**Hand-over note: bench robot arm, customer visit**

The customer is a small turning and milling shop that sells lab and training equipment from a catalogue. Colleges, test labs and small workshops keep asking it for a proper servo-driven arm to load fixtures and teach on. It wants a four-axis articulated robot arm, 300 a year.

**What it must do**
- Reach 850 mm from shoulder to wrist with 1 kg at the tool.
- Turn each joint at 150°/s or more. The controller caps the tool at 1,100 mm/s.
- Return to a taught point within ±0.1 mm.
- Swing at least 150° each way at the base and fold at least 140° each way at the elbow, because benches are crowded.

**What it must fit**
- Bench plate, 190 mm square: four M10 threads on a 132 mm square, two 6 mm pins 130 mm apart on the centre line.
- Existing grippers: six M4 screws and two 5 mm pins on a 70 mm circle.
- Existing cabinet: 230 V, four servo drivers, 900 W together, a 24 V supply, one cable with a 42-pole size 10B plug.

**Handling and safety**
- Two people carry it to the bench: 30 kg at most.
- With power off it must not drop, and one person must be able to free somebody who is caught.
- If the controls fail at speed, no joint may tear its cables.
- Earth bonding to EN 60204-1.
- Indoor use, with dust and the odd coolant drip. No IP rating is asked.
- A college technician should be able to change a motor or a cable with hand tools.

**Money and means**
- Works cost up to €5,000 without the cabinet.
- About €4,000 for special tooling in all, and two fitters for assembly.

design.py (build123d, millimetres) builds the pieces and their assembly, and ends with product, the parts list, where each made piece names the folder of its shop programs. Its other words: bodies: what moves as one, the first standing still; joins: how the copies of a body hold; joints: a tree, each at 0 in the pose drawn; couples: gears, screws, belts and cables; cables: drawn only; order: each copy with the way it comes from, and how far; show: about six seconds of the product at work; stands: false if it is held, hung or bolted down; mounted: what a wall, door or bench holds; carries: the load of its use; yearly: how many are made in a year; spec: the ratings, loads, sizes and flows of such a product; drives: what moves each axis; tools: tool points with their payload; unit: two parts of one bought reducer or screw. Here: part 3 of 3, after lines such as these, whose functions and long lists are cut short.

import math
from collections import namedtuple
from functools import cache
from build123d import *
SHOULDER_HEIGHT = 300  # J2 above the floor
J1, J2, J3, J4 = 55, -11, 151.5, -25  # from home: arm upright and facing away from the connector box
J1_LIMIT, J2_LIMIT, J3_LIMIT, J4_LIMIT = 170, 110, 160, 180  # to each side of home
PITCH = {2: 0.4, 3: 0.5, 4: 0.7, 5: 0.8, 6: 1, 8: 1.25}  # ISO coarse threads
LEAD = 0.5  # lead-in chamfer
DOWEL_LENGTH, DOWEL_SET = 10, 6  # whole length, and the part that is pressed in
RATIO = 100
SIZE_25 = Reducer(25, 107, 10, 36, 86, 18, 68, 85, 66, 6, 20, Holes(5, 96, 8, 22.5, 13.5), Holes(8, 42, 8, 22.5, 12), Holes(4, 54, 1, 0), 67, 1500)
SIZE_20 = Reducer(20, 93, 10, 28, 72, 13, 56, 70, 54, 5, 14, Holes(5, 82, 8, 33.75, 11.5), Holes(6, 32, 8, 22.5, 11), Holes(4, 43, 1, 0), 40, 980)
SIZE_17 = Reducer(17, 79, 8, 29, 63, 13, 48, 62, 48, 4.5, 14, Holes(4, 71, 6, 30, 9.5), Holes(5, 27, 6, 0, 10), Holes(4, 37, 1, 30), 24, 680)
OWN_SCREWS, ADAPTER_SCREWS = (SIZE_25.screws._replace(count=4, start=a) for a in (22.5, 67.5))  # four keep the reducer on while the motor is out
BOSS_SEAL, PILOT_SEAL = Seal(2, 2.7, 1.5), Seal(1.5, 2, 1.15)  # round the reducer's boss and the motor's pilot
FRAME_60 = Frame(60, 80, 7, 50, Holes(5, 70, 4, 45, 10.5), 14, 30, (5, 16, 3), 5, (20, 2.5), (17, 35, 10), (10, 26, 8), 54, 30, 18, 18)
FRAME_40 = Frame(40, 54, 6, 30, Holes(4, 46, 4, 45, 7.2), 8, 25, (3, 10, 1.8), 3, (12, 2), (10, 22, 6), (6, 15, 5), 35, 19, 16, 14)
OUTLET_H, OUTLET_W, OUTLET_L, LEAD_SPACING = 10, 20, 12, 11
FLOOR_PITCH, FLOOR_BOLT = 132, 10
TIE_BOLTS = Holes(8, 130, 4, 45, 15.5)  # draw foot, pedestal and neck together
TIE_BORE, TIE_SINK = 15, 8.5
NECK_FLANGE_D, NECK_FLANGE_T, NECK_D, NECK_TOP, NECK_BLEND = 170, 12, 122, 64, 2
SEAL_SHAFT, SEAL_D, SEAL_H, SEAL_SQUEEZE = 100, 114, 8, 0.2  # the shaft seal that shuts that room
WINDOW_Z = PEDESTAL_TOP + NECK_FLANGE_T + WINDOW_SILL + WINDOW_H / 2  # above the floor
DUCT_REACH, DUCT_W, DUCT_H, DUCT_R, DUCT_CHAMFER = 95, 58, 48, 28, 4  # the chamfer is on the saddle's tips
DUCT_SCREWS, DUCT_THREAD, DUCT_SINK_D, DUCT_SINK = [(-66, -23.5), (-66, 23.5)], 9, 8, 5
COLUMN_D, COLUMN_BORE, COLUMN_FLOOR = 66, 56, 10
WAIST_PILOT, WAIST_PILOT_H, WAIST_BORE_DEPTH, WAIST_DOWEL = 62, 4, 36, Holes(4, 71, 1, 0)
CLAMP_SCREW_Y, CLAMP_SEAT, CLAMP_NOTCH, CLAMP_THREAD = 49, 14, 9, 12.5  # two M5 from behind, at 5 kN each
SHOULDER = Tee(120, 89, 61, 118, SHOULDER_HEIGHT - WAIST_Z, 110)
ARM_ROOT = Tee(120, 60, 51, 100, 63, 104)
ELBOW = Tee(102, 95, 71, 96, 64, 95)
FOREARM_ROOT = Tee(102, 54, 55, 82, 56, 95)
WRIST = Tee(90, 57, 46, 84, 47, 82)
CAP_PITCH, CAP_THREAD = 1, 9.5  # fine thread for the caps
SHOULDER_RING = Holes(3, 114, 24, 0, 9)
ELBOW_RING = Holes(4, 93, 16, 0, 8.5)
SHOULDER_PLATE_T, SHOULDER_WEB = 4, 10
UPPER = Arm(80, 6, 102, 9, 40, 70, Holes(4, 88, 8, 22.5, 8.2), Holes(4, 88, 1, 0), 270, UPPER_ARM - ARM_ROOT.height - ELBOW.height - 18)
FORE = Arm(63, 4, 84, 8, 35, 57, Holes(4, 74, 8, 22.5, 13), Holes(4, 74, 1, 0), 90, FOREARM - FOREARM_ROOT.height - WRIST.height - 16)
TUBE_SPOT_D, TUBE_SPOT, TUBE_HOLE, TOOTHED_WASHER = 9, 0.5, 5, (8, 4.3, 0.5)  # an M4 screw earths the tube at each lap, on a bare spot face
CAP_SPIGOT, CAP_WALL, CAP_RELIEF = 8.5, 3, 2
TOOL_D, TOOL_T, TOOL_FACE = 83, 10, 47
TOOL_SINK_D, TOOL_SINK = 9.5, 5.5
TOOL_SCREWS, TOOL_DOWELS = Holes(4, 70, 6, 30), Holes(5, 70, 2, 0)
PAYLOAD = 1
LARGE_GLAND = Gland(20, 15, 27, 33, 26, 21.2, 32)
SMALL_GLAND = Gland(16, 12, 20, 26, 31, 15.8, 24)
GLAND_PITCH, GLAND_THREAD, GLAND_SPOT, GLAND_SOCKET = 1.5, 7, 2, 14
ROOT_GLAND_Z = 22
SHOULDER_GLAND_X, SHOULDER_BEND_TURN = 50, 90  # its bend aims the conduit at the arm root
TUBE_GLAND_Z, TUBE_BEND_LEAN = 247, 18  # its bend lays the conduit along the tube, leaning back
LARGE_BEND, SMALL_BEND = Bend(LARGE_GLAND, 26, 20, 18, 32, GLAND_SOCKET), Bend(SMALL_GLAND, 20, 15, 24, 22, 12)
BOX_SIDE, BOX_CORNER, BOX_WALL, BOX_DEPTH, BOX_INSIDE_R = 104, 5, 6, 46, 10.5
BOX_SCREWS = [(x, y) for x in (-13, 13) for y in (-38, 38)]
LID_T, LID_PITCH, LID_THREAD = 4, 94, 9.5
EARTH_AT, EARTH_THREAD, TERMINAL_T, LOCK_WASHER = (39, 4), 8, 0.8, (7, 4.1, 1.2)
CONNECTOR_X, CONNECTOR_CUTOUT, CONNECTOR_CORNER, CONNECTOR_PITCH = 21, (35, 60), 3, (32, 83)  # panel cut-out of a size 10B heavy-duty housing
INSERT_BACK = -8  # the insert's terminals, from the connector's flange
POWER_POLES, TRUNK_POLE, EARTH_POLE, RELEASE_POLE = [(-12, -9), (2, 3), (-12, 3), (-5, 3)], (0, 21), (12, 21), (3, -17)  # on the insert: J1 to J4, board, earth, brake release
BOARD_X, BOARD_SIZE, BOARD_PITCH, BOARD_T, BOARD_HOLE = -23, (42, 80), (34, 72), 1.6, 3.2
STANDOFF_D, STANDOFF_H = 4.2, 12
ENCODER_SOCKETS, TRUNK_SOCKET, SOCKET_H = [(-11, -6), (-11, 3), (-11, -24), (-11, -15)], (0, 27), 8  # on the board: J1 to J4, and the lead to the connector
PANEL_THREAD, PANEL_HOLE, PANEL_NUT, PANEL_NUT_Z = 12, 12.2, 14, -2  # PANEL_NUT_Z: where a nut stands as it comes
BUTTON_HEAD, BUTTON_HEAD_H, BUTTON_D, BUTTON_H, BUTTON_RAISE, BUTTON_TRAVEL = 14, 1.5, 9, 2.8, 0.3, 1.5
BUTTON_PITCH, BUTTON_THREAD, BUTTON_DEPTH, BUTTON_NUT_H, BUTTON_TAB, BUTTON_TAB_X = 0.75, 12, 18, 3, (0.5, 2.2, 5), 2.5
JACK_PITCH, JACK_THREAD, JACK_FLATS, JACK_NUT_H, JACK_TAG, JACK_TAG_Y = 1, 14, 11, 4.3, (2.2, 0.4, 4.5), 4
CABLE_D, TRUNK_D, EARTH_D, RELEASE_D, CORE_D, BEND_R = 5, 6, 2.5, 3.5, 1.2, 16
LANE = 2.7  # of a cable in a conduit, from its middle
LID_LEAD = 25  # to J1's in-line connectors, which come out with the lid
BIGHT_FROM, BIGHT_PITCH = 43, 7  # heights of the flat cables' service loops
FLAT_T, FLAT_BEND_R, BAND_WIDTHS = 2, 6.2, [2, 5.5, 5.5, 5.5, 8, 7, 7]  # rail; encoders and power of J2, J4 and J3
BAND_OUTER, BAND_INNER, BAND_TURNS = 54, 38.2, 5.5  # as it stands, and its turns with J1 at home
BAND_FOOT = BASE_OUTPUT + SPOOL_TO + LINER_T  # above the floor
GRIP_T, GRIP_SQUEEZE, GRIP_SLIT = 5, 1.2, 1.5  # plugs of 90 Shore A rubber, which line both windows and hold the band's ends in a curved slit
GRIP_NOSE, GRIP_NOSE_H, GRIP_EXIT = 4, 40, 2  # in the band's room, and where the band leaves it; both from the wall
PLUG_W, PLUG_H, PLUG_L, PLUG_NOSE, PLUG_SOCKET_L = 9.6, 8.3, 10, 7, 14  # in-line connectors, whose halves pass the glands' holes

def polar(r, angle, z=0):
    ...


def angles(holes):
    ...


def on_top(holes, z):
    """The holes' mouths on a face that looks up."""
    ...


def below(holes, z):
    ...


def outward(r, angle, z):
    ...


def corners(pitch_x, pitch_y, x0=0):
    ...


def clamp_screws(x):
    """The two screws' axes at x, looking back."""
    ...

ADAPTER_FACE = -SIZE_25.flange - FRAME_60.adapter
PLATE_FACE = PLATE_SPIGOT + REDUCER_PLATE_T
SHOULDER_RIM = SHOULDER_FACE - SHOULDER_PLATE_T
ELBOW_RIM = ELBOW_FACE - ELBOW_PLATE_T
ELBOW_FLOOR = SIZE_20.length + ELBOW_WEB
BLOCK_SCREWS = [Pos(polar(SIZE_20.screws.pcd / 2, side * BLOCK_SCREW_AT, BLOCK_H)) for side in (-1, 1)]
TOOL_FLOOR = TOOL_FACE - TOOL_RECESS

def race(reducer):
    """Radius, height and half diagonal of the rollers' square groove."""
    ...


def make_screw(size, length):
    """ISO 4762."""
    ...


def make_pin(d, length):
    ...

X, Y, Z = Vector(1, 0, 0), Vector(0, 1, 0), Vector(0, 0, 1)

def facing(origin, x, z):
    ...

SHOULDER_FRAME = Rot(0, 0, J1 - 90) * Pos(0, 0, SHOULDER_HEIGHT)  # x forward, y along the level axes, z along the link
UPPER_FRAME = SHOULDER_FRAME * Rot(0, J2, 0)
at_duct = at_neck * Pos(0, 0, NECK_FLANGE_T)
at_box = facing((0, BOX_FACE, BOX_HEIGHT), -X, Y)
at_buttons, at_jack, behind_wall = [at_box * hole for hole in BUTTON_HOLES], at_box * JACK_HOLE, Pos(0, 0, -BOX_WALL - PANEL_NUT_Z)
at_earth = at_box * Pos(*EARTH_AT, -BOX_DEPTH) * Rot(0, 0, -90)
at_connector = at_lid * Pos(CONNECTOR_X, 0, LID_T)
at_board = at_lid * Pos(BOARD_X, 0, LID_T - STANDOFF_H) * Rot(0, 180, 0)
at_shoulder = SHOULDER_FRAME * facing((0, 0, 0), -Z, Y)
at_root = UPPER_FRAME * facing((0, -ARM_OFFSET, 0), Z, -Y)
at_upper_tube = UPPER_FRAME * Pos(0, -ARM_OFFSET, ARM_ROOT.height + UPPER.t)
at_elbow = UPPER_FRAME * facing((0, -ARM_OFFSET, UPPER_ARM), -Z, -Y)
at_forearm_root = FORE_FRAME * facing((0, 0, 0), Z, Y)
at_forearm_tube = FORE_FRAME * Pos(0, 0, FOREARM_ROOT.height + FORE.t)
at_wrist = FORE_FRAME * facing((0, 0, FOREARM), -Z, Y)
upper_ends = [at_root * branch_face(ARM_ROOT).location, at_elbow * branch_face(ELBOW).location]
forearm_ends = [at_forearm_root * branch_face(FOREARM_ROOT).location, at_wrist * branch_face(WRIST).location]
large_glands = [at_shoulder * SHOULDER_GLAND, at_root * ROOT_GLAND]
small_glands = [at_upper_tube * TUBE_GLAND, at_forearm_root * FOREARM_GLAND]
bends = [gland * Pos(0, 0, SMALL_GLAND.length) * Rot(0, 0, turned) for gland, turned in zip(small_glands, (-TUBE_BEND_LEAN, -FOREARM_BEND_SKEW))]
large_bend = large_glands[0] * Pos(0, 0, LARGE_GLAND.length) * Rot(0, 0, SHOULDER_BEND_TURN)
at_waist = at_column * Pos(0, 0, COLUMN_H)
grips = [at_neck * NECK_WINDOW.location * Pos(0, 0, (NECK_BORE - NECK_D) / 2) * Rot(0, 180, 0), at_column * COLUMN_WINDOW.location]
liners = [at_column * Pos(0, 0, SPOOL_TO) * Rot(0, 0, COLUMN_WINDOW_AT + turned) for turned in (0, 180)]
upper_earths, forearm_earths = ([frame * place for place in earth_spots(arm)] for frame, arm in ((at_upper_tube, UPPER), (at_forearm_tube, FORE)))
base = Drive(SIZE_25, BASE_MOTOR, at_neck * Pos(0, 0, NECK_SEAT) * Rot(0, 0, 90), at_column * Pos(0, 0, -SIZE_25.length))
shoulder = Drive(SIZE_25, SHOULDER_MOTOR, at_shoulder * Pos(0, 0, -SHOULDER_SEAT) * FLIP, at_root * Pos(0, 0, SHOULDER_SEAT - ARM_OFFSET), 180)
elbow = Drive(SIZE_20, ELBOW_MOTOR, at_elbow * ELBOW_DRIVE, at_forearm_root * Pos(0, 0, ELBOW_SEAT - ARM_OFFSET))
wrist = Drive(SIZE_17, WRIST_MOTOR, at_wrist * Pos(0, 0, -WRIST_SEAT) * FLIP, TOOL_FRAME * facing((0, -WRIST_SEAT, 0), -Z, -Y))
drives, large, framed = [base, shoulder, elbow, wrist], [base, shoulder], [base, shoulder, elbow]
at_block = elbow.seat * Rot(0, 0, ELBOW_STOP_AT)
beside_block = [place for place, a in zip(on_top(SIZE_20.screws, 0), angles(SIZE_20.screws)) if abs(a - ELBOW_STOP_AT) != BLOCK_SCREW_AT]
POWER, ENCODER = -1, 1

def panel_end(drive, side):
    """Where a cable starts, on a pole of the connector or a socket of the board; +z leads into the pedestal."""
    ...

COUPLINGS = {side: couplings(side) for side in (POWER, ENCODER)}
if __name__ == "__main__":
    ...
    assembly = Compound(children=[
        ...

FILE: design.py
        at_waist * on_top(WAIST_DOWEL, -DOWEL_SET)[0] * make_pin(4, DOWEL_LENGTH),  # Dowel-10

        *[place * make_screw(8, 140) for place in below(TIE_BOLTS, TIE_SINK)],  # Tie bolt
        *[at_duct * Pos(x, y, DUCT_H - DUCT_SINK) * make_screw(4, 50) for x, y in DUCT_SCREWS],  # Duct screw
        *[at_box * Pos(x, y, -BOX_DEPTH) * make_screw(4, 12) for x, y in BOX_SCREWS],  # Box screw
        *[at_box * Pos(x, y, LID_T) * make_screw(4, 12) for x, y in corners(LID_PITCH, LID_PITCH)],  # Box screw
        *[at_connector * Pos(x, y, 4) * make_screw(4, 8) for x, y in corners(*CONNECTOR_PITCH)],  # Connector screw
        at_earth * Pos(0, 0, TERMINAL_T + LOCK_WASHER[2]) * make_screw(4, 8),  # Earth screw-1
        *[at_board * Pos(x, y, BOARD_T) * make_screw(3, 8) for x, y in corners(*BOARD_PITCH)],  # Board screw
        *[place * make_screw(5, 16) for d in framed for place in d.motor_screws],  # Motor screw
        *[place * make_screw(4, 12) for place in wrist.motor_screws],  # Wrist motor screw
        *[d.end_screw * make_screw(5, 12) for d in framed],  # Large end screw
        wrist.end_screw * make_screw(3, 8),  # Small end screw-1
        *[d.seat * place * make_screw(5, 20) for d in large for place in below(OWN_SCREWS, -SIZE_25.flange)],  # Reducer screw
        *[d.seat * place * make_screw(5, 40) for d in large for place in below(ADAPTER_SCREWS, ADAPTER_FACE)],  # Adapter screw
        *[d.out * place * make_screw(8, 20) for d, t in ((base, COLUMN_FLOOR), (shoulder, SHOULDER_WEB)) for place in on_top(SIZE_25.output, SIZE_25.length + t)],  # Output screw
        *[at_waist * place * make_screw(5, 25) for place in clamp_screws(-CLAMP_SEAT)],  # Waist screw
        *[shoulder.seat * place * make_screw(3, 12) for place in on_top(SHOULDER_RING, PLATE_FACE)],  # Shoulder ring screw
        *[shoulder.out * place * make_screw(3, 12) for place in below(SHOULDER_RING, SHOULDER_RIM)],  # Shoulder ring screw
        *[end * place * make_screw(4, 16) for end in upper_ends for place in on_top(UPPER.screws, UPPER.t)],  # Flange screw
        *[end * place * make_screw(4, 16) for end in forearm_ends for place in on_top(FORE.screws, FORE.t)],  # Flange screw
        *[place * Pos(0, 0, TOOTHED_WASHER[2]) * make_screw(4, 12) for place in upper_earths],  # Upper earth screw
        *[place * Pos(0, 0, TOOTHED_WASHER[2]) * make_screw(4, 10) for place in forearm_earths],  # Forearm earth screw
        *[elbow.seat * place * make_screw(5, 20) for place in beside_block],  # Elbow reducer screw
        *[at_block * place * make_screw(5, 45) for place in BLOCK_SCREWS],  # Block screw
        *[elbow.out * place * make_screw(6, 20) for place in on_top(SIZE_20.output, ELBOW_FLOOR)],  # Elbow output screw
        *[elbow.out * place * make_screw(4, 16) for place in below(ELBOW_RING, ELBOW_RIM)],  # Elbow ring screw
        *[wrist.seat * place * make_screw(4, 30) for place in below(SIZE_17.screws, -SIZE_17.flange - FRAME_40.adapter)],  # Collar screw
        *[wrist.out * place * make_screw(5, 16) for place in on_top(SIZE_17.output, TOOL_FLOOR - TOOL_SINK)],  # Tool flange screw
    ])


# ---------------------------------------------------------------- product
ALUMINIUM, SHEET, STAINLESS, RUBBER, POLYURETHANE, POLYESTER = "aluminium 6061-T6", "aluminium 5052-H32", "stainless steel 303", "rubber NBR", "TPU", "PET"
BLUE, BLACK, CLEAR = "#0c86cf anodised aluminium", "#1c1c1e anodised aluminium", "#d8d8d2 anodised aluminium"
REDUCER_NAMES = {base: ("Large", 1), shoulder: ("Large", 2), elbow: ("Elbow", 1), wrist: ("Wrist", 1)}
MOTOR_NAMES = {base: "Base", shoulder: "Shoulder", elbow: "Elbow", wrist: "Wrist"}
OUTPUT_NAMES = {base: "Column", shoulder: "Shoulder plate", elbow: "Elbow plate", wrist: "Tool flange"}  # what is screwed to each reducer's output ring


def copies(name, first, last=None):
    return [f"{name}-{k}" for k in range(first, (last or first) + 1)]


def point(place, x=0, y=0, z=0):
    return [round(v, 3) for v in (place * Pos(x, y, z)).position]


def way(place, sign=1):
    """The place's z direction."""
    return [round(sign * v, 5) for v in Plane(place).z_dir]


def thread(place, d, pitch, z0, z1, male=False):
    return {"male": male, "d": d, "pitch": pitch, "from": point(place, z=z0), "to": point(place, z=z1)}


def made(name, finish, material=ALUMINIUM, **more):
    return {name: {"folder": name.lower().replace(" ", "_"), "material": material, "finish": finish, **more}}


def capped(name, cap_name, tee):
    """A housing and the cap that screws into it."""
    return {**made(name, BLUE, threads=[thread(Location(), tee.thread, CAP_PITCH, tee.rear, tee.rear - CAP_THREAD)]),
            **made(cap_name, BLACK, threads=[thread(Location(), tee.thread, CAP_PITCH, -CAP_RELIEF, -CAP_SPIGOT, True)])}


def unit(prefix, bought, grams, parts):
    """The pieces of one bought unit: name, share of its mass, material, finish and threads."""
    total = sum(part[1] for part in parts)
    return {f"{prefix} {name}": {"bought": bought, "grams": round(grams * share / total, 1), "material": material, "finish": finish, **({"threads": threads} if threads else {})}
            for name, share, material, finish, *threads in parts}


def reducer_pieces(prefix, reducer):
    bought = f"strain wave reducer, cup unit {reducer.size} with crossed roller bearing, {RATIO} to 1, {reducer.torque} N m"
    size, depth = reducer.output.size, reducer.output.depth
    return {**unit(prefix, bought, reducer.grams, [
        ("circular spline", 38, "ductile iron", "grey steel"), ("bearing outer ring", 16, "bearing steel", "blackened steel"), ("crossed rollers", 2, "bearing steel", "bright steel"),
        ("lip seal", 0.3, "rubber NBR", "black rubber"), ("flexspline", 6, "alloy steel", "bright steel"), ("wave generator", 14, "bearing steel", "bright steel"),
        ("output ring", 24, "bearing steel", "blackened steel", *[thread(place, size, PITCH[size], 0, -depth) for place in on_top(reducer.output, reducer.length)])]),
        f"{prefix} O-ring": {"bought": f"ORING {reducer.boss}x{BOSS_SEAL.cord}", "material": "rubber NBR"}}


def motor_pieces(prefix, motor):
    frame = motor.frame
    bought = f"AC servo motor {frame.width} frame, 230 V {motor.watts} W, {motor.torque} N m, 3000 rpm, shaft seal, 17-bit multi-turn encoder, thermal protector, flying leads"
    bought += f", 24 V spring brake of {motor.torque} N m" if motor.brake else ""
    front, rear = (0.43 * (outer ** 2 - bore ** 2) * width / motor.grams for bore, outer, width in (frame.front, frame.rear))
    return unit(f"{prefix} motor", bought, motor.grams, [
        ("case", 24, "aluminium", "black paint"), ("stator", 30, "electrical steel and copper", "copper"),
        ("rotor", 22, "steel and magnets", "bright steel", thread(Location(), frame.end_screw, PITCH[frame.end_screw], frame.shaft_h, frame.shaft_h - 2.5 * frame.end_screw)),
        ("front bearing", front, "bearing steel", "bright steel"), ("rear bearing", rear, "bearing steel", "bright steel"),
        ("encoder", 3, "FR4", "green plastic"), ("cover", 2, "PA6-GF30", "black plastic"),
        *([("brake", 22, "steel", "zinc steel"), ("brake disc", 1, "friction lining", "brown plastic")] if motor.brake else [])])


def gland_name(gland, bent):
    return f"{'90 degree swivel ' * bent}conduit gland M{gland.thread} x 1.5 for corrugated conduit {gland.conduit}"


def gland_piece(gland, grams, bent=True):
    return {"bought": gland_name(gland, bent), "material": "brass, nickel-plated", "finish": "nickel", "grams": grams,
            "threads": [thread(Location(), gland.thread, GLAND_PITCH, 0, -GLAND_THREAD, True)]}


def bend_piece(bend, grams):
    return {"bought": gland_name(bend.gland, True), "material": "PA6", "finish": "black plastic", "grams": grams}


def coupling_pieces(prefix, rating, colour):
    return unit(prefix, f"keyed, latching in-line {prefix.lower()} connector, shrouded contacts, {rating}", 4, [(half, 1, "PA6-GF30", f"{colour} plastic") for half in ("socket", "plug")])


def panel_threads(pitch, length, nut):
    """Of a barrel that passes the box's wall, and of its nut."""
    return thread(Location(), PANEL_THREAD, pitch, 0, -length, True), thread(Location(), PANEL_THREAD, pitch, PANEL_NUT_Z, PANEL_NUT_Z - nut)


def screws(*sets):
    """Class 12.9, zinc flake; from M3 up with medium thread locker, but for the earth screws."""
    # Tightening torques in N m, set by the aluminium and not by the class: M3 1.2, M4 2.8, M5 5.5, M6 10, M8 20;
    #   the waist screws 4.2, the connector screws 1.2, the board screws 0.6.
    return {name: {"bought": f"ISO4762 {size}", "finish": "zinc steel"} for name, size in sets}


def reducer_copies(drive, *parts):
    prefix, number = REDUCER_NAMES[drive]
    return [f"{prefix} {part}-{number}" for part in parts]


def motor_copies(drive, *parts):
    return [f"{MOTOR_NAMES[drive]} motor {part}-1" for part in parts if drive.motor.brake or "brake" not in part]


def frame_copies(drive, *parts):
    size, number = ("Small", 1) if drive is wrist else ("Large", drives.index(drive) + 1)
    return [f"{size} {part}-{number}" for part in parts]


def shaft_copies(drive):
    """Key, washer and end screw."""
    return frame_copies(drive, "key", "end washer", "end screw")


def motor_screws(drive):
    k = drives.index(drive)
    return copies("Wrist motor screw", 1, 4) if drive is wrist else copies("Motor screw", 4 * k + 1, 4 * k + 4)


def coupling_pairs(body):
    """Socket and plug of each in-line connector that a body carries."""
    return [[f"{prefix} socket-{k}", f"{prefix} plug-{k}"] for prefix in ("Power", "Encoder") for k, (_, on) in enumerate(COUPLINGS[POWER], 1) if on == body]


MOTOR_FIXED, MOTOR_TURNING = ("case", "stator", "front bearing", "rear bearing", "brake", "encoder", "cover"), ("rotor", "brake disc")
REDUCER_FIXED, REDUCER_TURNING = ("circular spline", "bearing outer ring", "crossed rollers", "lip seal"), ("output ring", "flexspline")


def fixed_side(drive):
    return [*motor_copies(drive, *MOTOR_FIXED), *reducer_copies(drive, *REDUCER_FIXED, "O-ring"), *frame_copies(drive, "pilot O-ring"), *motor_screws(drive)]


def output_dowel(drive):
    return f"Dowel-{drives.index(drive) + 1}"


def output_side(drive):
    return [*reducer_copies(drive, *REDUCER_TURNING), output_dowel(drive)]


def put(names, place=None, sign=1, travel=40):
    names = [names] if isinstance(names, str) else names
    return {"put": names, **({"from": way(place, sign), "travel": travel} if place else {})}


def shaft_steps(drive):
    key, washer, screw = shaft_copies(drive)
    return [put(reducer_copies(drive, "wave generator"), drive.seat, 1, 90), put(washer, drive.seat, 1, 60), put(screw, drive.seat, 1, 60),
            put(reducer_copies(drive, "O-ring"), drive.seat, 1, 70)]


def reducer_step(drive, sign=1):
    return put(reducer_copies(drive, *REDUCER_FIXED, *REDUCER_TURNING), drive.seat, sign, 70)


def output_group(drive):
    """The bare piece takes its dowel on the press, so that no pressing force passes through the reducer's bearing."""
    name = OUTPUT_NAMES[drive]
    return {"group": name, "steps": [put(f"{name}-1"), put(output_dowel(drive), drive.out, -1)]}


def motor_group(drive):
    return {"group": f"{MOTOR_NAMES[drive]} motor", "steps": [
        put(motor_copies(drive, *MOTOR_FIXED, *MOTOR_TURNING)), put(shaft_copies(drive)[0], drive.key, 1, 10), put(frame_copies(drive, "pilot O-ring"), drive.seat)]}


def large_drive_group(drive):
    """Motor, adapter and wave generator, which go in and come out as one."""
    name = MOTOR_NAMES[drive]
    return {"group": f"{name} drive", "steps": [
        put(f"Motor adapter-{drives.index(drive) + 1}"), put(f"@{name} motor", drive.seat, -1), put(motor_screws(drive), drive.seat, -1, 140), *shaft_steps(drive)]}


def slider_group(name, slider, buffer, seat):
    return {"group": name, "steps": [put(slider), put(copies(buffer, 1, 2), seat)]}


def coupling_steps(body, place):
    return [put(pair, place, 1, 90) for pair in coupling_pairs(body)]


def flange_screw_steps(first, end, arm):
    """Each screw comes in from the side, between the tube's two flanges."""
    return [{"put": [f"Flange screw-{first + k}"], "path": [[20 * v for v in way(end)], [25 * v for v in way(end * outward(0, a, 0))]]} for k, a in enumerate(angles(arm.screws))]


def tube_group(name, ends, earths, first):
    """The earth screws are tightened once the epoxy has cured."""
    return {"group": f"{name} link", "steps": [
        put(f"{name} tube-1"), put(f"{name} flange-1", ends[0], -1, 50), put(f"{name} flange-2", ends[1], -1, 50),
        put(copies("Toothed washer", first, first + 1), earths[0]), put(copies(f"{name} earth screw", 1, 2), earths[0])]}


# ---------------------------------------------------------------- harness: a station is a body, a point and a heading
def station(body, frame, at, heading):
    return body, (frame * Pos(*at)).position, Plane(frame * facing((0, 0, 0), None, heading)).z_dir


def rounded(body, frame, *corners, radius=BEND_R):
    """Stations of straights between corners, joined by arcs; a corner is a point of the frame, or a place."""
    points = [(at if isinstance(at, Location) else frame * Pos(*at)).position for at in corners]
    headings = [(b - a).normalized() for a, b in zip(points, points[1:])]
    found = [(body, points[0], headings[0])]
    for at, before, after in zip(points[1:], headings, headings[1:]):
        half = math.radians(before.get_angle(after)) / 2
        reach, middle = radius * math.tan(half), at + (after - before).normalized() * radius * (1 / math.cos(half) - 1)
        found += [(body, at - before * reach, before), (body, middle, (before + after).normalized()), (body, at + after * reach, after)]
    return [*found, (body, points[-1], headings[-1])]


def along(place, *distances):
    """Places on a place's z axis."""
    return [place * Pos(0, 0, z) for z in distances]


def lane(line, first, last, u, v=0):
    """A cable's line in a conduit, u across and v beside it; across turns evenly from the first direction to the last."""
    ways = [first]
    for (_, _, before), (_, _, heading) in zip(line, line[1:]):
        ways.append(ways[-1].rotate(Axis((0, 0, 0), before.cross(heading)), before.get_angle(heading)) if before.get_angle(heading) > 0.01 else ways[-1])
    twist = ways[-1].get_signed_angle(last, line[-1][2])
    ways = [across.rotate(Axis((0, 0, 0), heading), twist * min(max((k - 1) / (len(line) - 3), 0), 1)) for k, (across, (_, _, heading)) in enumerate(zip(ways, line))]
    return [(body, at + across * u + heading.cross(across) * v, heading) for (body, at, heading), across in zip(line, ways)]


def conduit(start, stop, socket, middle):
    """From the socket behind one mouth, through a free loop, into the socket behind the other."""
    return [station(*start, (0, 0, -socket), Z), station(*start, (0, 0, 0), Z), *middle, station(*stop, (0, 0, 0), -Z), station(*stop, (0, 0, -socket), -Z)]


def plain_cable(d, finish, line):
    kept = [here for here, after in zip(line[1:], line[2:]) if (after[1] - here[1]).dot(here[2]) > 0.4 and (here[1] - line[0][1]).length > 1]
    return {"d": d, "finish": finish, "through": [[body, [round(v, 3) for v in at], [round(v, 5) for v in heading]] for body, at, heading in (line[0], *kept, line[-1])]}


UP = Location()
large_mouth, *small_mouths = (place * facing((bend.leg, 0, bend.rise), Y, X) for place, bend in zip((large_bend, *bends), (LARGE_BEND, SMALL_BEND, SMALL_BEND)))
# 425 of the large conduit hang free. At any J1 and J2 it clears the box and the duct by about 10, and the supply's plug by 18; it bends on R 47 or more.
large_conduit = conduit(("shoulder", large_mouth), ("upper arm", large_glands[1] * Pos(0, 0, LARGE_GLAND.length)), GLAND_SOCKET, [
    station("shoulder", SHOULDER_FRAME, (-112, -95, -76), (-2.2, -7.3, -6.4)), station("shoulder", SHOULDER_FRAME, (-121, -138, -131), (0.4, -5.1, -8.6)),
    station("upper arm", SHOULDER_FRAME, (-97, -170, -187), (6.7, -4.1, -6.2)), station("upper arm", SHOULDER_FRAME, (-35, -192, -201), (9.4, -1.8, 3)),
    station("upper arm", SHOULDER_FRAME, (13, -196, -152), (3.4, 0.5, 9.4))])
# 415 of the small conduit hang free. It rolls round the back of the elbow's barrels as J3 turns, with its legs 45 apart or more, and bends on R 47 or more.
small_conduit = conduit(("upper arm", small_mouths[0]), ("forearm", small_mouths[1]), SMALL_BEND.socket, [
    station("upper arm", UPPER_FRAME, (-32, -88, 403), (-3.9, -2.5, 8.9)), station("upper arm", UPPER_FRAME, (-58, -103, 466), (-3, -1.3, 9.4)),
    station("upper arm", UPPER_FRAME, (-77, -97, 530), (-2.9, 3.7, 8.8)), station("forearm", UPPER_FRAME, (-99, -49, 570), (-3.2, 9.5, 0.7)),
    station("forearm", UPPER_FRAME, (-112, 2, 533), (-0.2, 2.7, -9.6))])


def into(drive, body, side):
    return along(COUPLINGS[side][drive, body], -PLUG_SOCKET_L - 8, -PLUG_SOCKET_L)


def out_of(drive, body, side):
    return along(COUPLINGS[side][drive, body], PLUG_L, PLUG_L + 8)


def at_motor(drive, side, straight):
    motor = drive.motor
    outlet = drive.face * Pos((motor.frame.width + OUTLET_H) / 2, -side * LEAD_SPACING / 2, -motor.port)
    return along(outlet, motor.lead * straight, 0)


def band_strand(k):
    """The band's strand k from below: through the neck's grip, round the column, and through the column's grip."""
    z, wound = BAND_FOOT + sum(BAND_WIDTHS[:k]) + BAND_WIDTHS[k] / 2, 360 * BAND_TURNS - J1
    way_out = (0, z - WINDOW_Z, -GRIP_T), (0, z - WINDOW_Z, GRIP_EXIT), (FLAT_BEND_R + LEAD, z - WINDOW_Z, GRIP_EXIT)
    shares = [n / 42 for n in range(1, 42)]
    spiral = [("base" if s < 0.5 else "shoulder", polar(BAND_OUTER + (BAND_INNER - BAND_OUTER) * s, 180 - wound * s, z), polar(1, 90 - wound * s)) for s in shares]
    return z, [*rounded("base", grips[0], *way_out, radius=FLAT_BEND_R), *spiral, *rounded("shoulder", grips[1], *way_out[::-1], radius=FLAT_BEND_R)]


def flat_cable(drive, side):
    """From the lid through a service loop beside the J1 motor, up the duct, in as one strand of the band, and up the column to its socket under the shoulder's cap."""
    rank, start = [shoulder, wrist, elbow].index(drive), panel_end(drive, side)
    k, low = rank + 3 * (side == POWER), BIGHT_FROM + BIGHT_PITCH * (rank if side == POWER else 5 - rank)
    z, strand = band_strand(k + 1)
    riser, wall = -side * (2 * FLAT_BEND_R + 1.05 * FLAT_T * rank), -NECK_D / 2 - FLAT_BEND_R
    inner, outer = wall + 4 * FLAT_BEND_R, wall + 2 * FLAT_BEND_R
    bight = [(2 * start.position.X / 3, 98), (-16, 72), (-24, 44), (inner, 24), (inner, -24), (-24, inner), (10, inner), (10, outer), (-26, outer), (outer, -26), (outer, riser), (wall, riser)]
    rising = rounded("base", UP, *along(start, 0, 7), *[(x, y, low) for x, y in bight], (wall, riser, z), (wall, 0, z), (-NECK_D / 2, 0, z), radius=FLAT_BEND_R)
    x, up, z = side * (1.5 + 3 * rank), 2 + 3.2 * k, z - SHOULDER_HEIGHT
    socket = COUPLINGS[side][drive, "shoulder"]
    turn_back = along(socket, -PLUG_SOCKET_L - (20 if drive is shoulder else 8))[0]
    inside = rounded("shoulder", SHOULDER_FRAME, (0, COLUMN_BORE / 2, z), (0, up, z), (0, up, -86), (x, up, -76), (x, 22, -60), (x, 22, -48.5),
                     (x, (SHOULDER_FRAME.inverse() * turn_back).position.Y, -48.5), turn_back, *along(socket, -PLUG_SOCKET_L), radius=FLAT_BEND_R)
    return [*rising[:-1], *strand, *inside[1:]]


def base_lead(side):
    """A flying lead of the J1 motor, through a service loop on the motor's other side."""
    socket, outlet = out_of(base, "base", side)[0], at_motor(base, side, 0)[0]
    x, high, low, r = socket.position.X, socket.position.Z, *((19, 54) if side == POWER else (26, 45))
    return rounded("base", UP, socket, (x, 52, high), (r, 23, high), (r, -24, high), (r, -24, low), (r, 20, low), (*tuple(outlet.position)[:2], low), outlet)


def shoulder_link(drive, side):
    """Through the large conduit, from the shoulder's cap to the arm root's."""
    u, v = -side * LANE, side * (LANE if drive is elbow else -LANE)
    x, z = (SHOULDER_FRAME.inverse() * COUPLINGS[side][drive, "shoulder"]).position.X, -SHOULDER_GLAND_X - v
    corner, leg = (large_bend * Pos(reach, -v, LARGE_BEND.rise + u) for reach in (-u, LARGE_BEND.leg))
    return [*rounded("shoulder", SHOULDER_FRAME, *out_of(drive, "shoulder", side), (x, u, z), corner, leg)[:-1],
            *lane(large_conduit, Plane(large_bend).z_dir, Plane(at_root).y_dir, u, v)[1:],
            *rounded("upper arm", at_root, (-ARM_ROOT.d / 2, u, ROOT_GLAND_Z + v), (-47, u, ROOT_GLAND_Z + v), *into(drive, "upper arm", side))]


def elbow_link(side):
    """Up the tube and through the small conduit, from the arm root's cap to the forearm root's."""
    u = side * LANE
    first, last = (place * Pos(0, u) for place in bends)
    return [*rounded("upper arm", at_upper_tube, *out_of(wrist, "upper arm", side), (u, 0, 0), (u, 0, TUBE_GLAND_Z), (u, UPPER.d / 2, TUBE_GLAND_Z)),
            *rounded("upper arm", first, (0, 0, -GLAND_SOCKET), (0, 0, SMALL_BEND.rise), (BEND_R, 0, SMALL_BEND.rise)),
            *lane(small_conduit, Plane(small_mouths[0]).x_dir, Plane(small_mouths[1]).x_dir, u)[1:-1],
            *rounded("forearm", last, (BEND_R, 0, SMALL_BEND.rise), (0, 0, SMALL_BEND.rise), (0, 0, -SMALL_GLAND.length - GLAND_THREAD - BEND_R),
                     *along(COUPLINGS[side][wrist, "forearm"], -PLUG_SOCKET_L - 26, -PLUG_SOCKET_L))]


def motor_cables(side, finish):
    """The power cables or the encoder cables, each from one connector to the next."""
    flats = [flat_cable(drive, side) for drive in (shoulder, elbow, wrist)]
    leads = [
        rounded("base", UP, *along(panel_end(base, side), 0, LID_LEAD)), base_lead(side),
        rounded("shoulder", UP, out_of(shoulder, "shoulder", side)[0], *at_motor(shoulder, side, 8)),
        shoulder_link(elbow, side), shoulder_link(wrist, side), elbow_link(side),
        rounded("upper arm", at_upper_tube, *out_of(elbow, "upper arm", side), (side * 12, 0, 0), (side * 12, 0, UPPER.length), *at_motor(elbow, side, 22)),
        rounded("forearm", at_forearm_tube, *out_of(wrist, "forearm", side), (-side * LEAD_SPACING / 2, 0, 0), (-side * LEAD_SPACING / 2, -6, FORE.length), *at_motor(wrist, side, 18))]
    return [plain_cable(d, finish, line) for d, lines in ((FLAT_T, flats), (CABLE_D, leads)) for line in lines]


def release_cables():
    """The lead from the connector, with a service loop in the pedestal; its five cores; and the 24 V from button to button."""
    def ending(place, x, y, z, straight=5):
        return along(place * Pos(x, y), z - straight, z)

    start, fork = at_connector * Pos(*RELEASE_POLE, INSERT_BACK), along(facing((21, 84, 66), X, Y), 0, 4)
    (x, _, low), (fork_x, _, high) = start.position, fork[0].position
    lead = rounded("base", UP, start, (x, 58, low), (60, 20, low), (60, 2, low), (60, 2, high), (60, 20, high), (fork_x, 56, high), fork[0], radius=3.3 * RELEASE_D)
    brakes, feeds = ([ending(button, side * BUTTON_TAB_X, 0, -BUTTON_DEPTH - BUTTON_TAB[2]) for button in at_buttons] for side in (-1, 1))
    plus, minus = (ending(at_jack, 0, y, -JACK_THREAD - JACK_TAG[2], straight) for y, straight in ((0, 5), (-JACK_TAG_Y, 12)))
    cores = [*[(*fork, *end) for end in (*brakes, feeds[-1], minus)], *[(*a[::-1], *b) for a, b in zip([plus, *feeds], feeds)]]
    return [plain_cable(RELEASE_D, "grey plastic", lead), *[plain_cable(CORE_D, "red plastic", rounded("base", UP, *corners, radius=3.3 * CORE_D)) for corners in cores]]


board_lead = rounded("base", at_board, (*TRUNK_SOCKET, BOARD_T + SOCKET_H), (*TRUNK_SOCKET, 32.5), *along(at_connector * Pos(*TRUNK_POLE), -44, INSERT_BACK), radius=3.3 * TRUNK_D)
earth_coil = [(x, 92 + 2.5 * k, z) for k, (x, z) in enumerate(2 * [(-EARTH_AT[0], 21.5), (12, 21.5), (12, 38.5), (-EARTH_AT[0], 38.5)])][:-1]  # its service loop, on the box's lower wall
earth_wire = rounded("base", at_earth, (17, 0, 2.2), (24, 0, 2.2), *[Pos(*at) for at in earth_coil], *along(at_connector * Pos(*EARTH_POLE), -22, INSERT_BACK), radius=3.1 * EARTH_D)

AXES = {"J1": (base, "base", "shoulder", Z, J1, J1_LIMIT), "J2": (shoulder, "shoulder", "upper arm", Plane(SHOULDER_FRAME).y_dir, J2, J2_LIMIT),
        "J3": (elbow, "upper arm", "forearm", Plane(SHOULDER_FRAME).y_dir, J3, J3_LIMIT), "J4": (wrist, "forearm", "tool", Plane(SHOULDER_FRAME).y_dir, J4, J4_LIMIT)}
EFFICIENCY, PEAK_FACTOR, SPEED = 0.7, 3, 180  # of the reducers; of the motors; 3000 rpm through the ratio, in degrees a second
REDUCER_PEAK = {25: 157, 20: 82, 17: 54}
RELEASES = [f"{name} brake release" for name, (d, *_) in AXES.items() if d.motor.brake]
button_threads, jack_threads = panel_threads(BUTTON_PITCH, BUTTON_THREAD, BUTTON_NUT_H), panel_threads(JACK_PITCH, JACK_THREAD, JACK_NUT_H)

product = {
    "name": "Four-axis articulated arm, 850 mm, 1 kg",
    "yearly": 300,
    "pieces": {
        **made("Foot", BLACK), **made("Pedestal", BLACK), **made("Neck", BLUE), **made("Duct", BLACK), **made("Column", CLEAR),
        **made("Connector box", BLACK), **made("Box lid", BLACK, SHEET), **made("Encoder board", "green plastic", "FR4"),
        **capped("Shoulder housing", "Shoulder cap", SHOULDER), **capped("Arm root", "Arm root cap", ARM_ROOT), **capped("Elbow housing", "Elbow cap", ELBOW),
        **capped("Forearm root", "Forearm root cap", FOREARM_ROOT), **capped("Wrist housing", "Wrist cap", WRIST),
        **made("Reducer plate", BLACK), **made("Shoulder plate", BLACK), **made("Elbow plate", BLACK), **made("Stop block", BLACK), **made("Wrist collar", BLACK), **made("Tool flange", CLEAR),
        **made("Upper tube", CLEAR), **made("Upper flange", CLEAR), **made("Forearm tube", CLEAR), **made("Forearm flange", CLEAR), **made("Motor adapter", CLEAR),
        **made("Front clamp", BLUE), **made("Rear clamp", BLUE), **made("Stop slider", BLACK), **made("Elbow slider", BLACK),
        **made("Band grip", "black rubber", RUBBER), **made("Spool liner", "white plastic", POLYESTER),
        **made("Base buffer", "black rubber", POLYURETHANE), **made("Shoulder buffer", "black rubber", POLYURETHANE), **made("Elbow pad", "black rubber", POLYURETHANE),
        **made("Large end washer", "stainless steel", STAINLESS), **made("Small end washer", "stainless steel", STAINLESS),
        **reducer_pieces("Large", SIZE_25), **reducer_pieces("Elbow", SIZE_20), **reducer_pieces("Wrist", SIZE_17),
        **{name: piece for drive, prefix in MOTOR_NAMES.items() for name, piece in motor_pieces(prefix, drive.motor).items()},
        **{f"{size} pilot O-ring": {"bought": f"ORING {frame.pilot}x{PILOT_SEAL.cord}", "material": RUBBER} for size, frame in (("Large", FRAME_60), ("Small", FRAME_40))},
        "Large key": {"bought": "parallel key DIN6885 A 5 x 5 x 16, steel C45", "material": "steel C45", "finish": "bright steel", "grams": 2.9},
        "Small key": {"bought": "parallel key DIN6885 A 3 x 3 x 10, steel C45", "material": "steel C45", "finish": "bright steel", "grams": 0.7},
        **coupling_pieces("Power", "6 poles, 600 V 8.5 A", "orange"), **coupling_pieces("Encoder", "8 poles, 125 V 2 A", "green"),
        **unit("Brake release", "panel push button 12 mm, momentary, flush, 2 A", 6.9, [
            ("body", 50, "stainless steel 304", "stainless steel", button_threads[0]), ("button", 8, "stainless steel 304", "stainless steel"), ("nut", 11, "nickel brass", "nickel", button_threads[1])]),
        **unit("Release socket", "DC barrel socket, panel 5.5 x 2.5, M12, 24 V 5 A", 4.6, [
            ("body", 20, "PA6-GF30", "black plastic", jack_threads[0]), ("contacts", 5.5, "nickel brass", "nickel"), ("nut", 21, "nickel brass", "nickel", jack_threads[1])]),
        "Waist seal": {"bought": f"rotary shaft seal {SEAL_SHAFT} x {SEAL_D} x {SEAL_H}, with dust lip, NBR", "material": RUBBER, "finish": "black rubber", "grams": 30},
        "Large gland": gland_piece(LARGE_GLAND, 62, bent=False), "Shoulder gland": gland_piece(LARGE_GLAND, 62), "Shoulder gland bend": bend_piece(LARGE_BEND, 16),
        "Small gland": gland_piece(SMALL_GLAND, 40), "Conduit bend": bend_piece(SMALL_BEND, 9),
        **unit("Connector", "heavy-duty bulkhead connector 10B, 42 poles and earth, 250 V 10 A", 230,
               [("housing", 55, "aluminium A380", "light grey paint"), ("insert", 30, "PC", "grey plastic"), ("lever", 15, "PA6-GF30", "black plastic")]),
        "Earth terminal": {"bought": "crimp ring terminal M4, 1.5-2.5 mm2", "material": "copper, tinned", "finish": "tin", "grams": 0.8},

        "Earth washer": {"bought": "spring lock washer M4, DIN 7980, square section, 4.1 x 7 x 1.2", "material": "zinc steel", "finish": "zinc steel", "grams": 0.2},  # drawn unsplit
        "Standoff": {"bought": f"STANDOFF M3x{STANDOFF_H}"},
        "Toothed washer": {"bought": "serrated lock washer M4, DIN 6798 A, 4.3 x 8 x 0.5", "material": "zinc steel", "finish": "zinc steel", "grams": 0.1},  # drawn without its teeth
        "Small dowel": {"bought": "ISO2338 3x10"}, "Dowel": {"bought": "ISO2338 4x10"},
        **screws(("Tie bolt", "M8x140"), ("Duct screw", "M4x50"), ("Box screw", "M4x12"), ("Connector screw", "M4x8"), ("Earth screw", "M4x8"), ("Board screw", "M3x8"),
                 ("Motor screw", "M5x16"), ("Wrist motor screw", "M4x12"), ("Large end screw", "M5x12"), ("Small end screw", "M3x8"), ("Upper earth screw", "M4x12"), ("Forearm earth screw", "M4x10"),
                 ("Reducer screw", "M5x20"), ("Adapter screw", "M5x40"), ("Block screw", "M5x45"), ("Output screw", "M8x20"), ("Waist screw", "M5x25"), ("Shoulder ring screw", "M3x12"), ("Flange screw", "M4x16"),
                 ("Elbow reducer screw", "M5x20"), ("Elbow output screw", "M6x20"), ("Elbow ring screw", "M4x16"), ("Collar screw", "M4x30"), ("Tool flange screw", "M5x16"))},
    "bodies": {
        "base": ["Foot-1"],
        "shoulder": [*output_side(base), "Column-1", "Band grip-2", *copies("Spool liner", 1, 2), *copies("Output screw", 1, 8), "Dowel-10", "Front clamp-1", "Rear clamp-1", *copies("Waist screw", 1, 2),
                     "Shoulder housing-1", "Shoulder cap-1", "Shoulder gland-1", "Shoulder gland bend-1", "Reducer plate-1", *copies("Shoulder buffer", 1, 2), "Small dowel-3", *copies("Shoulder ring screw", 1, 24),
                     "Motor adapter-2", *copies("Reducer screw", 5, 8), *copies("Adapter screw", 5, 8), *fixed_side(shoulder), *sum(coupling_pairs("shoulder"), [])],
        "upper arm": [*output_side(shoulder), "Shoulder plate-1", *copies("Output screw", 9, 16), *copies("Shoulder ring screw", 25, 48), "Small dowel-4",
                      "Arm root-1", "Arm root cap-1", "Large gland-1", "Upper tube-1", *copies("Upper flange", 1, 2), *copies("Flange screw", 1, 16), *copies("Dowel", 5, 6),
                      "Small gland-1", "Conduit bend-1", "Elbow housing-1", "Elbow cap-1", *copies("Elbow reducer screw", 1, 6), "Stop block-1", "Elbow slider-1", *copies("Elbow pad", 1, 2),
                      *copies("Block screw", 1, 2), *copies("Toothed washer", 1, 2), *copies("Upper earth screw", 1, 2), *fixed_side(elbow), *sum(coupling_pairs("upper arm"), [])],
        "forearm": [*output_side(elbow), "Elbow plate-1", *copies("Elbow output screw", 1, 8), *copies("Elbow ring screw", 1, 16), *copies("Dowel", 7, 9),
                    "Forearm root-1", "Forearm root cap-1", "Small gland-2", "Conduit bend-2", "Forearm tube-1", *copies("Forearm flange", 1, 2), *copies("Flange screw", 17, 32),
                    "Wrist housing-1", "Wrist cap-1", "Wrist collar-1", *copies("Collar screw", 1, 6),
                    *copies("Toothed washer", 3, 4), *copies("Forearm earth screw", 1, 2), *fixed_side(wrist), *sum(coupling_pairs("forearm"), [])],
        "tool": [*output_side(wrist), "Tool flange-1", *copies("Tool flange screw", 1, 6)],
        **{f"{name} rotor": [*motor_copies(d, *MOTOR_TURNING), *reducer_copies(d, "wave generator"), *shaft_copies(d)] for name, (d, *_) in AXES.items()},
        **{name: [f"Brake release button-{k}"] for k, name in enumerate(RELEASES, 1)}},
    "joins": [
        *[[f"{name} flange-{k}", f"{name} tube-1", "glue"] for name in ("Upper", "Forearm") for k in (1, 2)],  # structural epoxy, cured in a jig that holds the faces parallel and their dowel holes in line
        *[[pin, host, "press"] for pin, host in zip(copies("Small dowel", 1, 4), ("Foot-1", "Pedestal-1", "Shoulder housing-1", "Arm root-1"))],
        *[[output_dowel(d), f"{name}-1", "press"] for d, name in OUTPUT_NAMES.items()],
        *[[pin, host, "press"] for pin, host in zip(copies("Dowel", 5, 10), ("Arm root-1", "Elbow housing-1", "Forearm root-1", "Wrist housing-1", "Forearm root-1", "Column-1"))],
        ["Band grip-1", "Neck-1", "press"], ["Band grip-2", "Column-1", "press"], ["Waist seal-1", "Neck-1", "press"],
        *[[half, flange, "clamp"] for half in ("Front clamp-1", "Rear clamp-1") for flange in ("Column-1", "Shoulder housing-1")],
        *[[buffer, host, "glue"] for name, host in (("Base buffer", "Stop slider-1"), ("Shoulder buffer", "Reducer plate-1"), ("Elbow pad", "Elbow slider-1"))
          for buffer in copies(name, 1, 2)],  # at one end only, so that they are free to bulge and are never stretched
        *[[liner, "Column-1", "glue"] for liner in copies("Spool liner", 1, 2)],  # by acrylic transfer tape
        *[[standoff, "Box lid-1", "press"] for standoff in copies("Standoff", 1, 4)]],
    # The ranges are the controller's, which also limits the tool's speed, and keeps the folded wrist off the pedestal and the arm off the floor.
    "joints": [*[joint for name, (d, on, moves, axis, angle, limit) in AXES.items() for joint in (
        {"name": name, "type": "hinge", "on": on, "moves": moves, "at": point(d.seat, z=race(d.reducer)[1]), "axis": list(axis), "range": [-limit - angle, limit - angle]},
        {"name": f"{name} rotor", "type": "hinge", "on": on, "moves": f"{name} rotor", "at": point(d.face), "axis": list(axis)})],
        *[{"name": name, "type": "slide", "on": "base", "moves": name, "at": point(place, z=BUTTON_HEAD_H), "axis": way(place, -1), "range": [0, BUTTON_TRAVEL]}
          for name, place in zip(RELEASES, at_buttons)]],
    "couples": [{"follows": f"{name} rotor", "drive": name, "ratio": -RATIO, "between": reducer_copies(d, "wave generator", "flexspline"), "unit": True} for name, (d, *_) in AXES.items()],
    "drives": [{"joint": name, "by": motor_copies(d, "stator", "rotor"), "rated": min(d.reducer.torque, round(d.motor.torque * RATIO * EFFICIENCY)),
                "peak": min(REDUCER_PEAK[d.reducer.size], round(PEAK_FACTOR * d.motor.torque * RATIO * EFFICIENCY)), "speed": SPEED, "brake": bool(d.motor.brake)}
               for name, (d, *_) in AXES.items()],  # each driver limits its current to this peak
    "tools": [{"on": "Tool flange-1", "at": point(wrist.out, z=TOOL_FACE), "payload_kg": PAYLOAD}],
    # Supply: the cabinet (left out) takes 230 V AC through a 10 A breaker, a filter and two contactors, and reaches the arm by one 3 m cable to the connector.
    # Rails: 320 V DC link of the four servo drivers (900 W); 24 V 2.5 A supply for the brakes; 5 V 0.6 A from the drivers for the encoders;
    #   3.6 V lithium cell on the encoder board, which keeps the turn counts while the 5 V is off;
    #   a 0.33 F capacitor keeps them for 8 minutes more, so that the cell is changed with the arm unplugged.
    # J1 and J3: 200 W drivers, 1.5 A rated and 4.8 A peak. J2: 400 W driver, 2.6 A and 8.1 A. J4: 100 W driver, 0.9 A and 2.9 A.
    #   Each feeds U, V, W and earth by its orange cable (six jacketed ETFE cores, two of them for the brake; 0.5 mm2 for J2, else 0.34), on 10 A poles and 8.5 A in-line connectors.
    # Brakes of J2, J3 and J4: 0.3 A each in the same cable, switched by a relay on their driver's brake output.
    # Brake release, without drive power: while its button on the box is held, a brake takes 24 V past that relay, and one person moves the axis by hand.
    #   The buttons are fed from the 24 V supply ahead of the safety relay, through a diode and a 2 A fuse, and with the mains off by a 24 V battery pack on the socket beside them.
    #   Their grey lead has five cores of 0.25 mm2: that feed, the brakes' 0 V, and the plus of each brake.
    # Encoders: green shielded cable (5 V, RS-485, cell) to the board, grey lead to the connector, then the driver's encoder input.
    # Earth: connector to the screw in the box, and by each motor's earth core to its case and link; each tube by two screws with toothed washers to its flanges.
    #   Threads, seats and spot faces are masked at anodising.
    # Stop: two-channel buttons on cabinet and pendant drop a safety relay, which opens the contactors and the brake relays' 24 V, so that the brakes close;
    #   J1, which carries no weight, has no brake and is stopped by its driver's dynamic braking.
    # Harness: the band across J1 and the two conduits are made up and tested beforehand, and each motor comes with its plugs on flying leads.
    #   They are coupled behind the box's lid and under the caps of shoulder, arm root and forearm root, so that any of them comes out alone.
    #   Every lead to the lid has a service loop: the lid comes 150 off the box and turns over, for wiring and for a new cell, and the earth wire is still slack then.
    #   The plugs on the board are left out, and the flat cables are drawn round at their thickness
    "cables": [
        *motor_cables(POWER, "orange plastic"), *motor_cables(ENCODER, "green plastic"), plain_cable(TRUNK_D, "grey plastic", board_lead), plain_cable(EARTH_D, "yellow plastic", earth_wire),
        *release_cables(), plain_cable(FLAT_T, "black plastic", band_strand(0)[1]),
        plain_cable(LARGE_GLAND.conduit, "black plastic", large_conduit), plain_cable(SMALL_GLAND.conduit, "black plastic", small_conduit)],  # highly flexible PA12 conduits, drawn smooth
    "order": [
        *[motor_group(d) for d in drives], large_drive_group(base), large_drive_group(shoulder), *[output_group(d) for d in drives],
        tube_group("Upper", upper_ends, upper_earths, 1), tube_group("Forearm", forearm_ends, forearm_earths, 3),
        slider_group("Base stop", "Stop slider-1", "Base buffer", base.seat), slider_group("Elbow stop", "Elbow slider-1", "Elbow pad", elbow.seat),
        {"group": "Neck", "steps": [
            put("Neck-1"), put("@Base stop", UP, 1, 80),
            reducer_step(base, -1), put(copies("Reducer screw", 1, 4), UP, -1), put("@Base drive", UP, -1, 60), put(copies("Adapter screw", 1, 4), UP, -1, 130)]},
        {"group": "Spool", "steps": [put("@Column"), put("Dowel-10", UP), put("Band grip-2", grips[1]),
                                     *[put(f"Spool liner-{k}", place * outward(0, 0, 0), 1, 60) for k, place in enumerate(liners, 1)]]},
        {"group": "Lid", "steps": [
            put("Box lid-1"), put(copies("Standoff", 1, 4), at_box), put(["Connector housing-1", "Connector insert-1", "Connector lever-1"], at_box),
            put(copies("Connector screw", 1, 4), at_box), put("Encoder board-1", at_board), put(copies("Board screw", 1, 4), at_board)]},
        {"group": "Base", "steps": [
            put("Foot-1"), put("Small dowel-1", UP), put("Pedestal-1", UP), put("Small dowel-2", UP), put("@Neck", UP, 1, 160), put(copies("Tie bolt", 1, 4), UP, -1, 165)]},
        {"group": "Shoulder module", "steps": [
            put("Reducer plate-1"), reducer_step(shoulder, -1), put(copies("Reducer screw", 5, 8), shoulder.seat, -1), put(copies("Shoulder buffer", 1, 2), shoulder.seat)]},
        {"group": "Arm root", "steps": [
            put("Arm root-1"), put("Small dowel-4", at_root, -1), put("@Shoulder plate", at_root, -1), put(copies("Shoulder ring screw", 25, 48), at_root, -1),
            put("Dowel-5", upper_ends[0])]},
        {"group": "Elbow", "steps": [
            put("Elbow housing-1"), put("@Elbow motor", at_elbow, 1, 140), put(motor_screws(elbow), at_elbow, 1, 120), *shaft_steps(elbow), reducer_step(elbow),
            put(copies("Elbow reducer screw", 1, 6), elbow.seat, 1, 65), put("Stop block-1", elbow.seat, 1, 45), put(copies("Block screw", 1, 2), elbow.seat, 1, 65),
            put("@Elbow stop", elbow.seat), put("Dowel-6", upper_ends[1])]},
        {"group": "Forearm root", "steps": [
            put("Forearm root-1"), put("Dowel-9", at_forearm_root, -1), put("@Elbow plate", at_forearm_root, -1), put(copies("Elbow ring screw", 1, 16), at_forearm_root, -1, 50),
            put("Dowel-7", forearm_ends[0])]},
        {"group": "Wrist", "steps": [
            put("Wrist housing-1"), put("@Wrist motor", at_wrist, 1, 125), put(motor_screws(wrist), at_wrist, 1, 110), *shaft_steps(wrist), reducer_step(wrist),
            put("Wrist collar-1", wrist.seat, 1, 50), put(copies("Collar screw", 1, 6), at_wrist, 1, 130), put("Dowel-8", forearm_ends[1])]},
        put("@Base"), put("@Spool", UP, 1, 80), put(copies("Output screw", 1, 8), UP, 1, 100), put("Band grip-1", grips[0], -1), put("Waist seal-1", UP),
        put("Duct-1", UP, 1, 60), put(copies("Duct screw", 1, 2), UP, 1, 60), put("Shoulder housing-1", UP),
        put("Front clamp-1", at_waist * outward(0, 0, 0), 1, 70), put("Rear clamp-1", at_waist * outward(0, 180, 0), 1, 70), put(copies("Waist screw", 1, 2), at_waist * outward(0, 180, 0), 1, 60),
        put("Small dowel-3", shoulder.seat), put("@Shoulder module", shoulder.seat), put(copies("Shoulder ring screw", 1, 24), shoulder.seat),
        put("@Shoulder drive", at_shoulder, 1, 165), put(copies("Adapter screw", 5, 8), at_shoulder, 1, 180),
        put("@Arm root", at_root), put(copies("Output screw", 9, 16), at_root, 1, 125),
        put("@Upper link", upper_ends[0]), *flange_screw_steps(1, upper_ends[0], UPPER),
        put("@Elbow", upper_ends[0]), *flange_screw_steps(9, upper_ends[1], UPPER),
        put("@Forearm root", at_forearm_root), put(copies("Elbow output screw", 1, 8), at_forearm_root, 1, 155),
        put("@Forearm link", forearm_ends[0]), *flange_screw_steps(17, forearm_ends[0], FORE),
        put("@Wrist", forearm_ends[0]), *flange_screw_steps(25, forearm_ends[1], FORE),
        put("@Tool flange", wrist.out, 1, 20), put(copies("Tool flange screw", 1, 6), wrist.out, 1, 30),
        put(["Shoulder gland-1", "Shoulder gland bend-1"], large_glands[0]), put("Large gland-1", large_glands[1]),
        *[put([f"Small gland-{k}", f"Conduit bend-{k}"], place) for k, place in enumerate(small_glands, 1)],
        *coupling_steps("shoulder", at_shoulder), *coupling_steps("upper arm", at_root), *coupling_steps("forearm", at_forearm_root),
        put("Connector box-1", at_box), put(copies("Box screw", 1, 4), at_box, 1, 65), put("Earth terminal-1", at_box, 1, 50), put("Earth washer-1", at_box, 1, 50), put("Earth screw-1", at_box, 1, 60),
        put([*copies("Brake release body", 1, 3), *copies("Brake release button", 1, 3)], at_jack, 1, 30), put(copies("Brake release nut", 1, 3), at_jack, -1, 20),
        put(["Release socket body-1", "Release socket contacts-1"], at_jack, 1, 30), put("Release socket nut-1", at_jack, -1, 20),
        *coupling_steps("base", at_box), put("@Lid", at_box), put(copies("Box screw", 5, 8), at_box),  # the lid is wired beside the box, and the loops are tucked in as it closes
        # the caps are screwed in by strap wrench, the forearm root's by pin spanner, with a low-strength thread sealant that keeps them tight
        put("Shoulder cap-1", at_shoulder, 1, 50), put("Arm root cap-1", at_root), put("Elbow cap-1", at_elbow), put("Forearm root cap-1", at_forearm_root), put("Wrist cap-1", at_wrist)],
    "show": [
        {"move": {"J1": 10, "J2": 45, "J3": -45, "J4": 40}, "seconds": 1.2}, {"move": {"J1": 10, "J2": 62, "J3": -45, "J4": 25}, "seconds": 0.6},
        {"move": {"J1": -40, "J2": 15, "J3": -80, "J4": -70}, "seconds": 1.2}, {"move": {"J1": -95, "J2": 65, "J3": -70, "J4": -155}, "seconds": 1.3},
        {"move": {"J1": -95, "J2": 40, "J3": -60, "J4": -120}, "seconds": 0.6}, {"move": {"J1": 0, "J2": 0, "J3": 0, "J4": 0}, "seconds": 1.4}],
    "stands": False, "mounted": ["Foot-1"],
    "carries": [{"on": ["Tool flange-1"], "newtons": 10 * PAYLOAD}],
    "spec": {"grams": 25000, "volts": 230, "watts": sum(d.motor.watts for d in drives), "mates": [["Foot-1", f"holes {FLOOR_PITCH}"], ["Tool flange-1", f"PCD {TOOL_SCREWS.pcd}"]]},
}
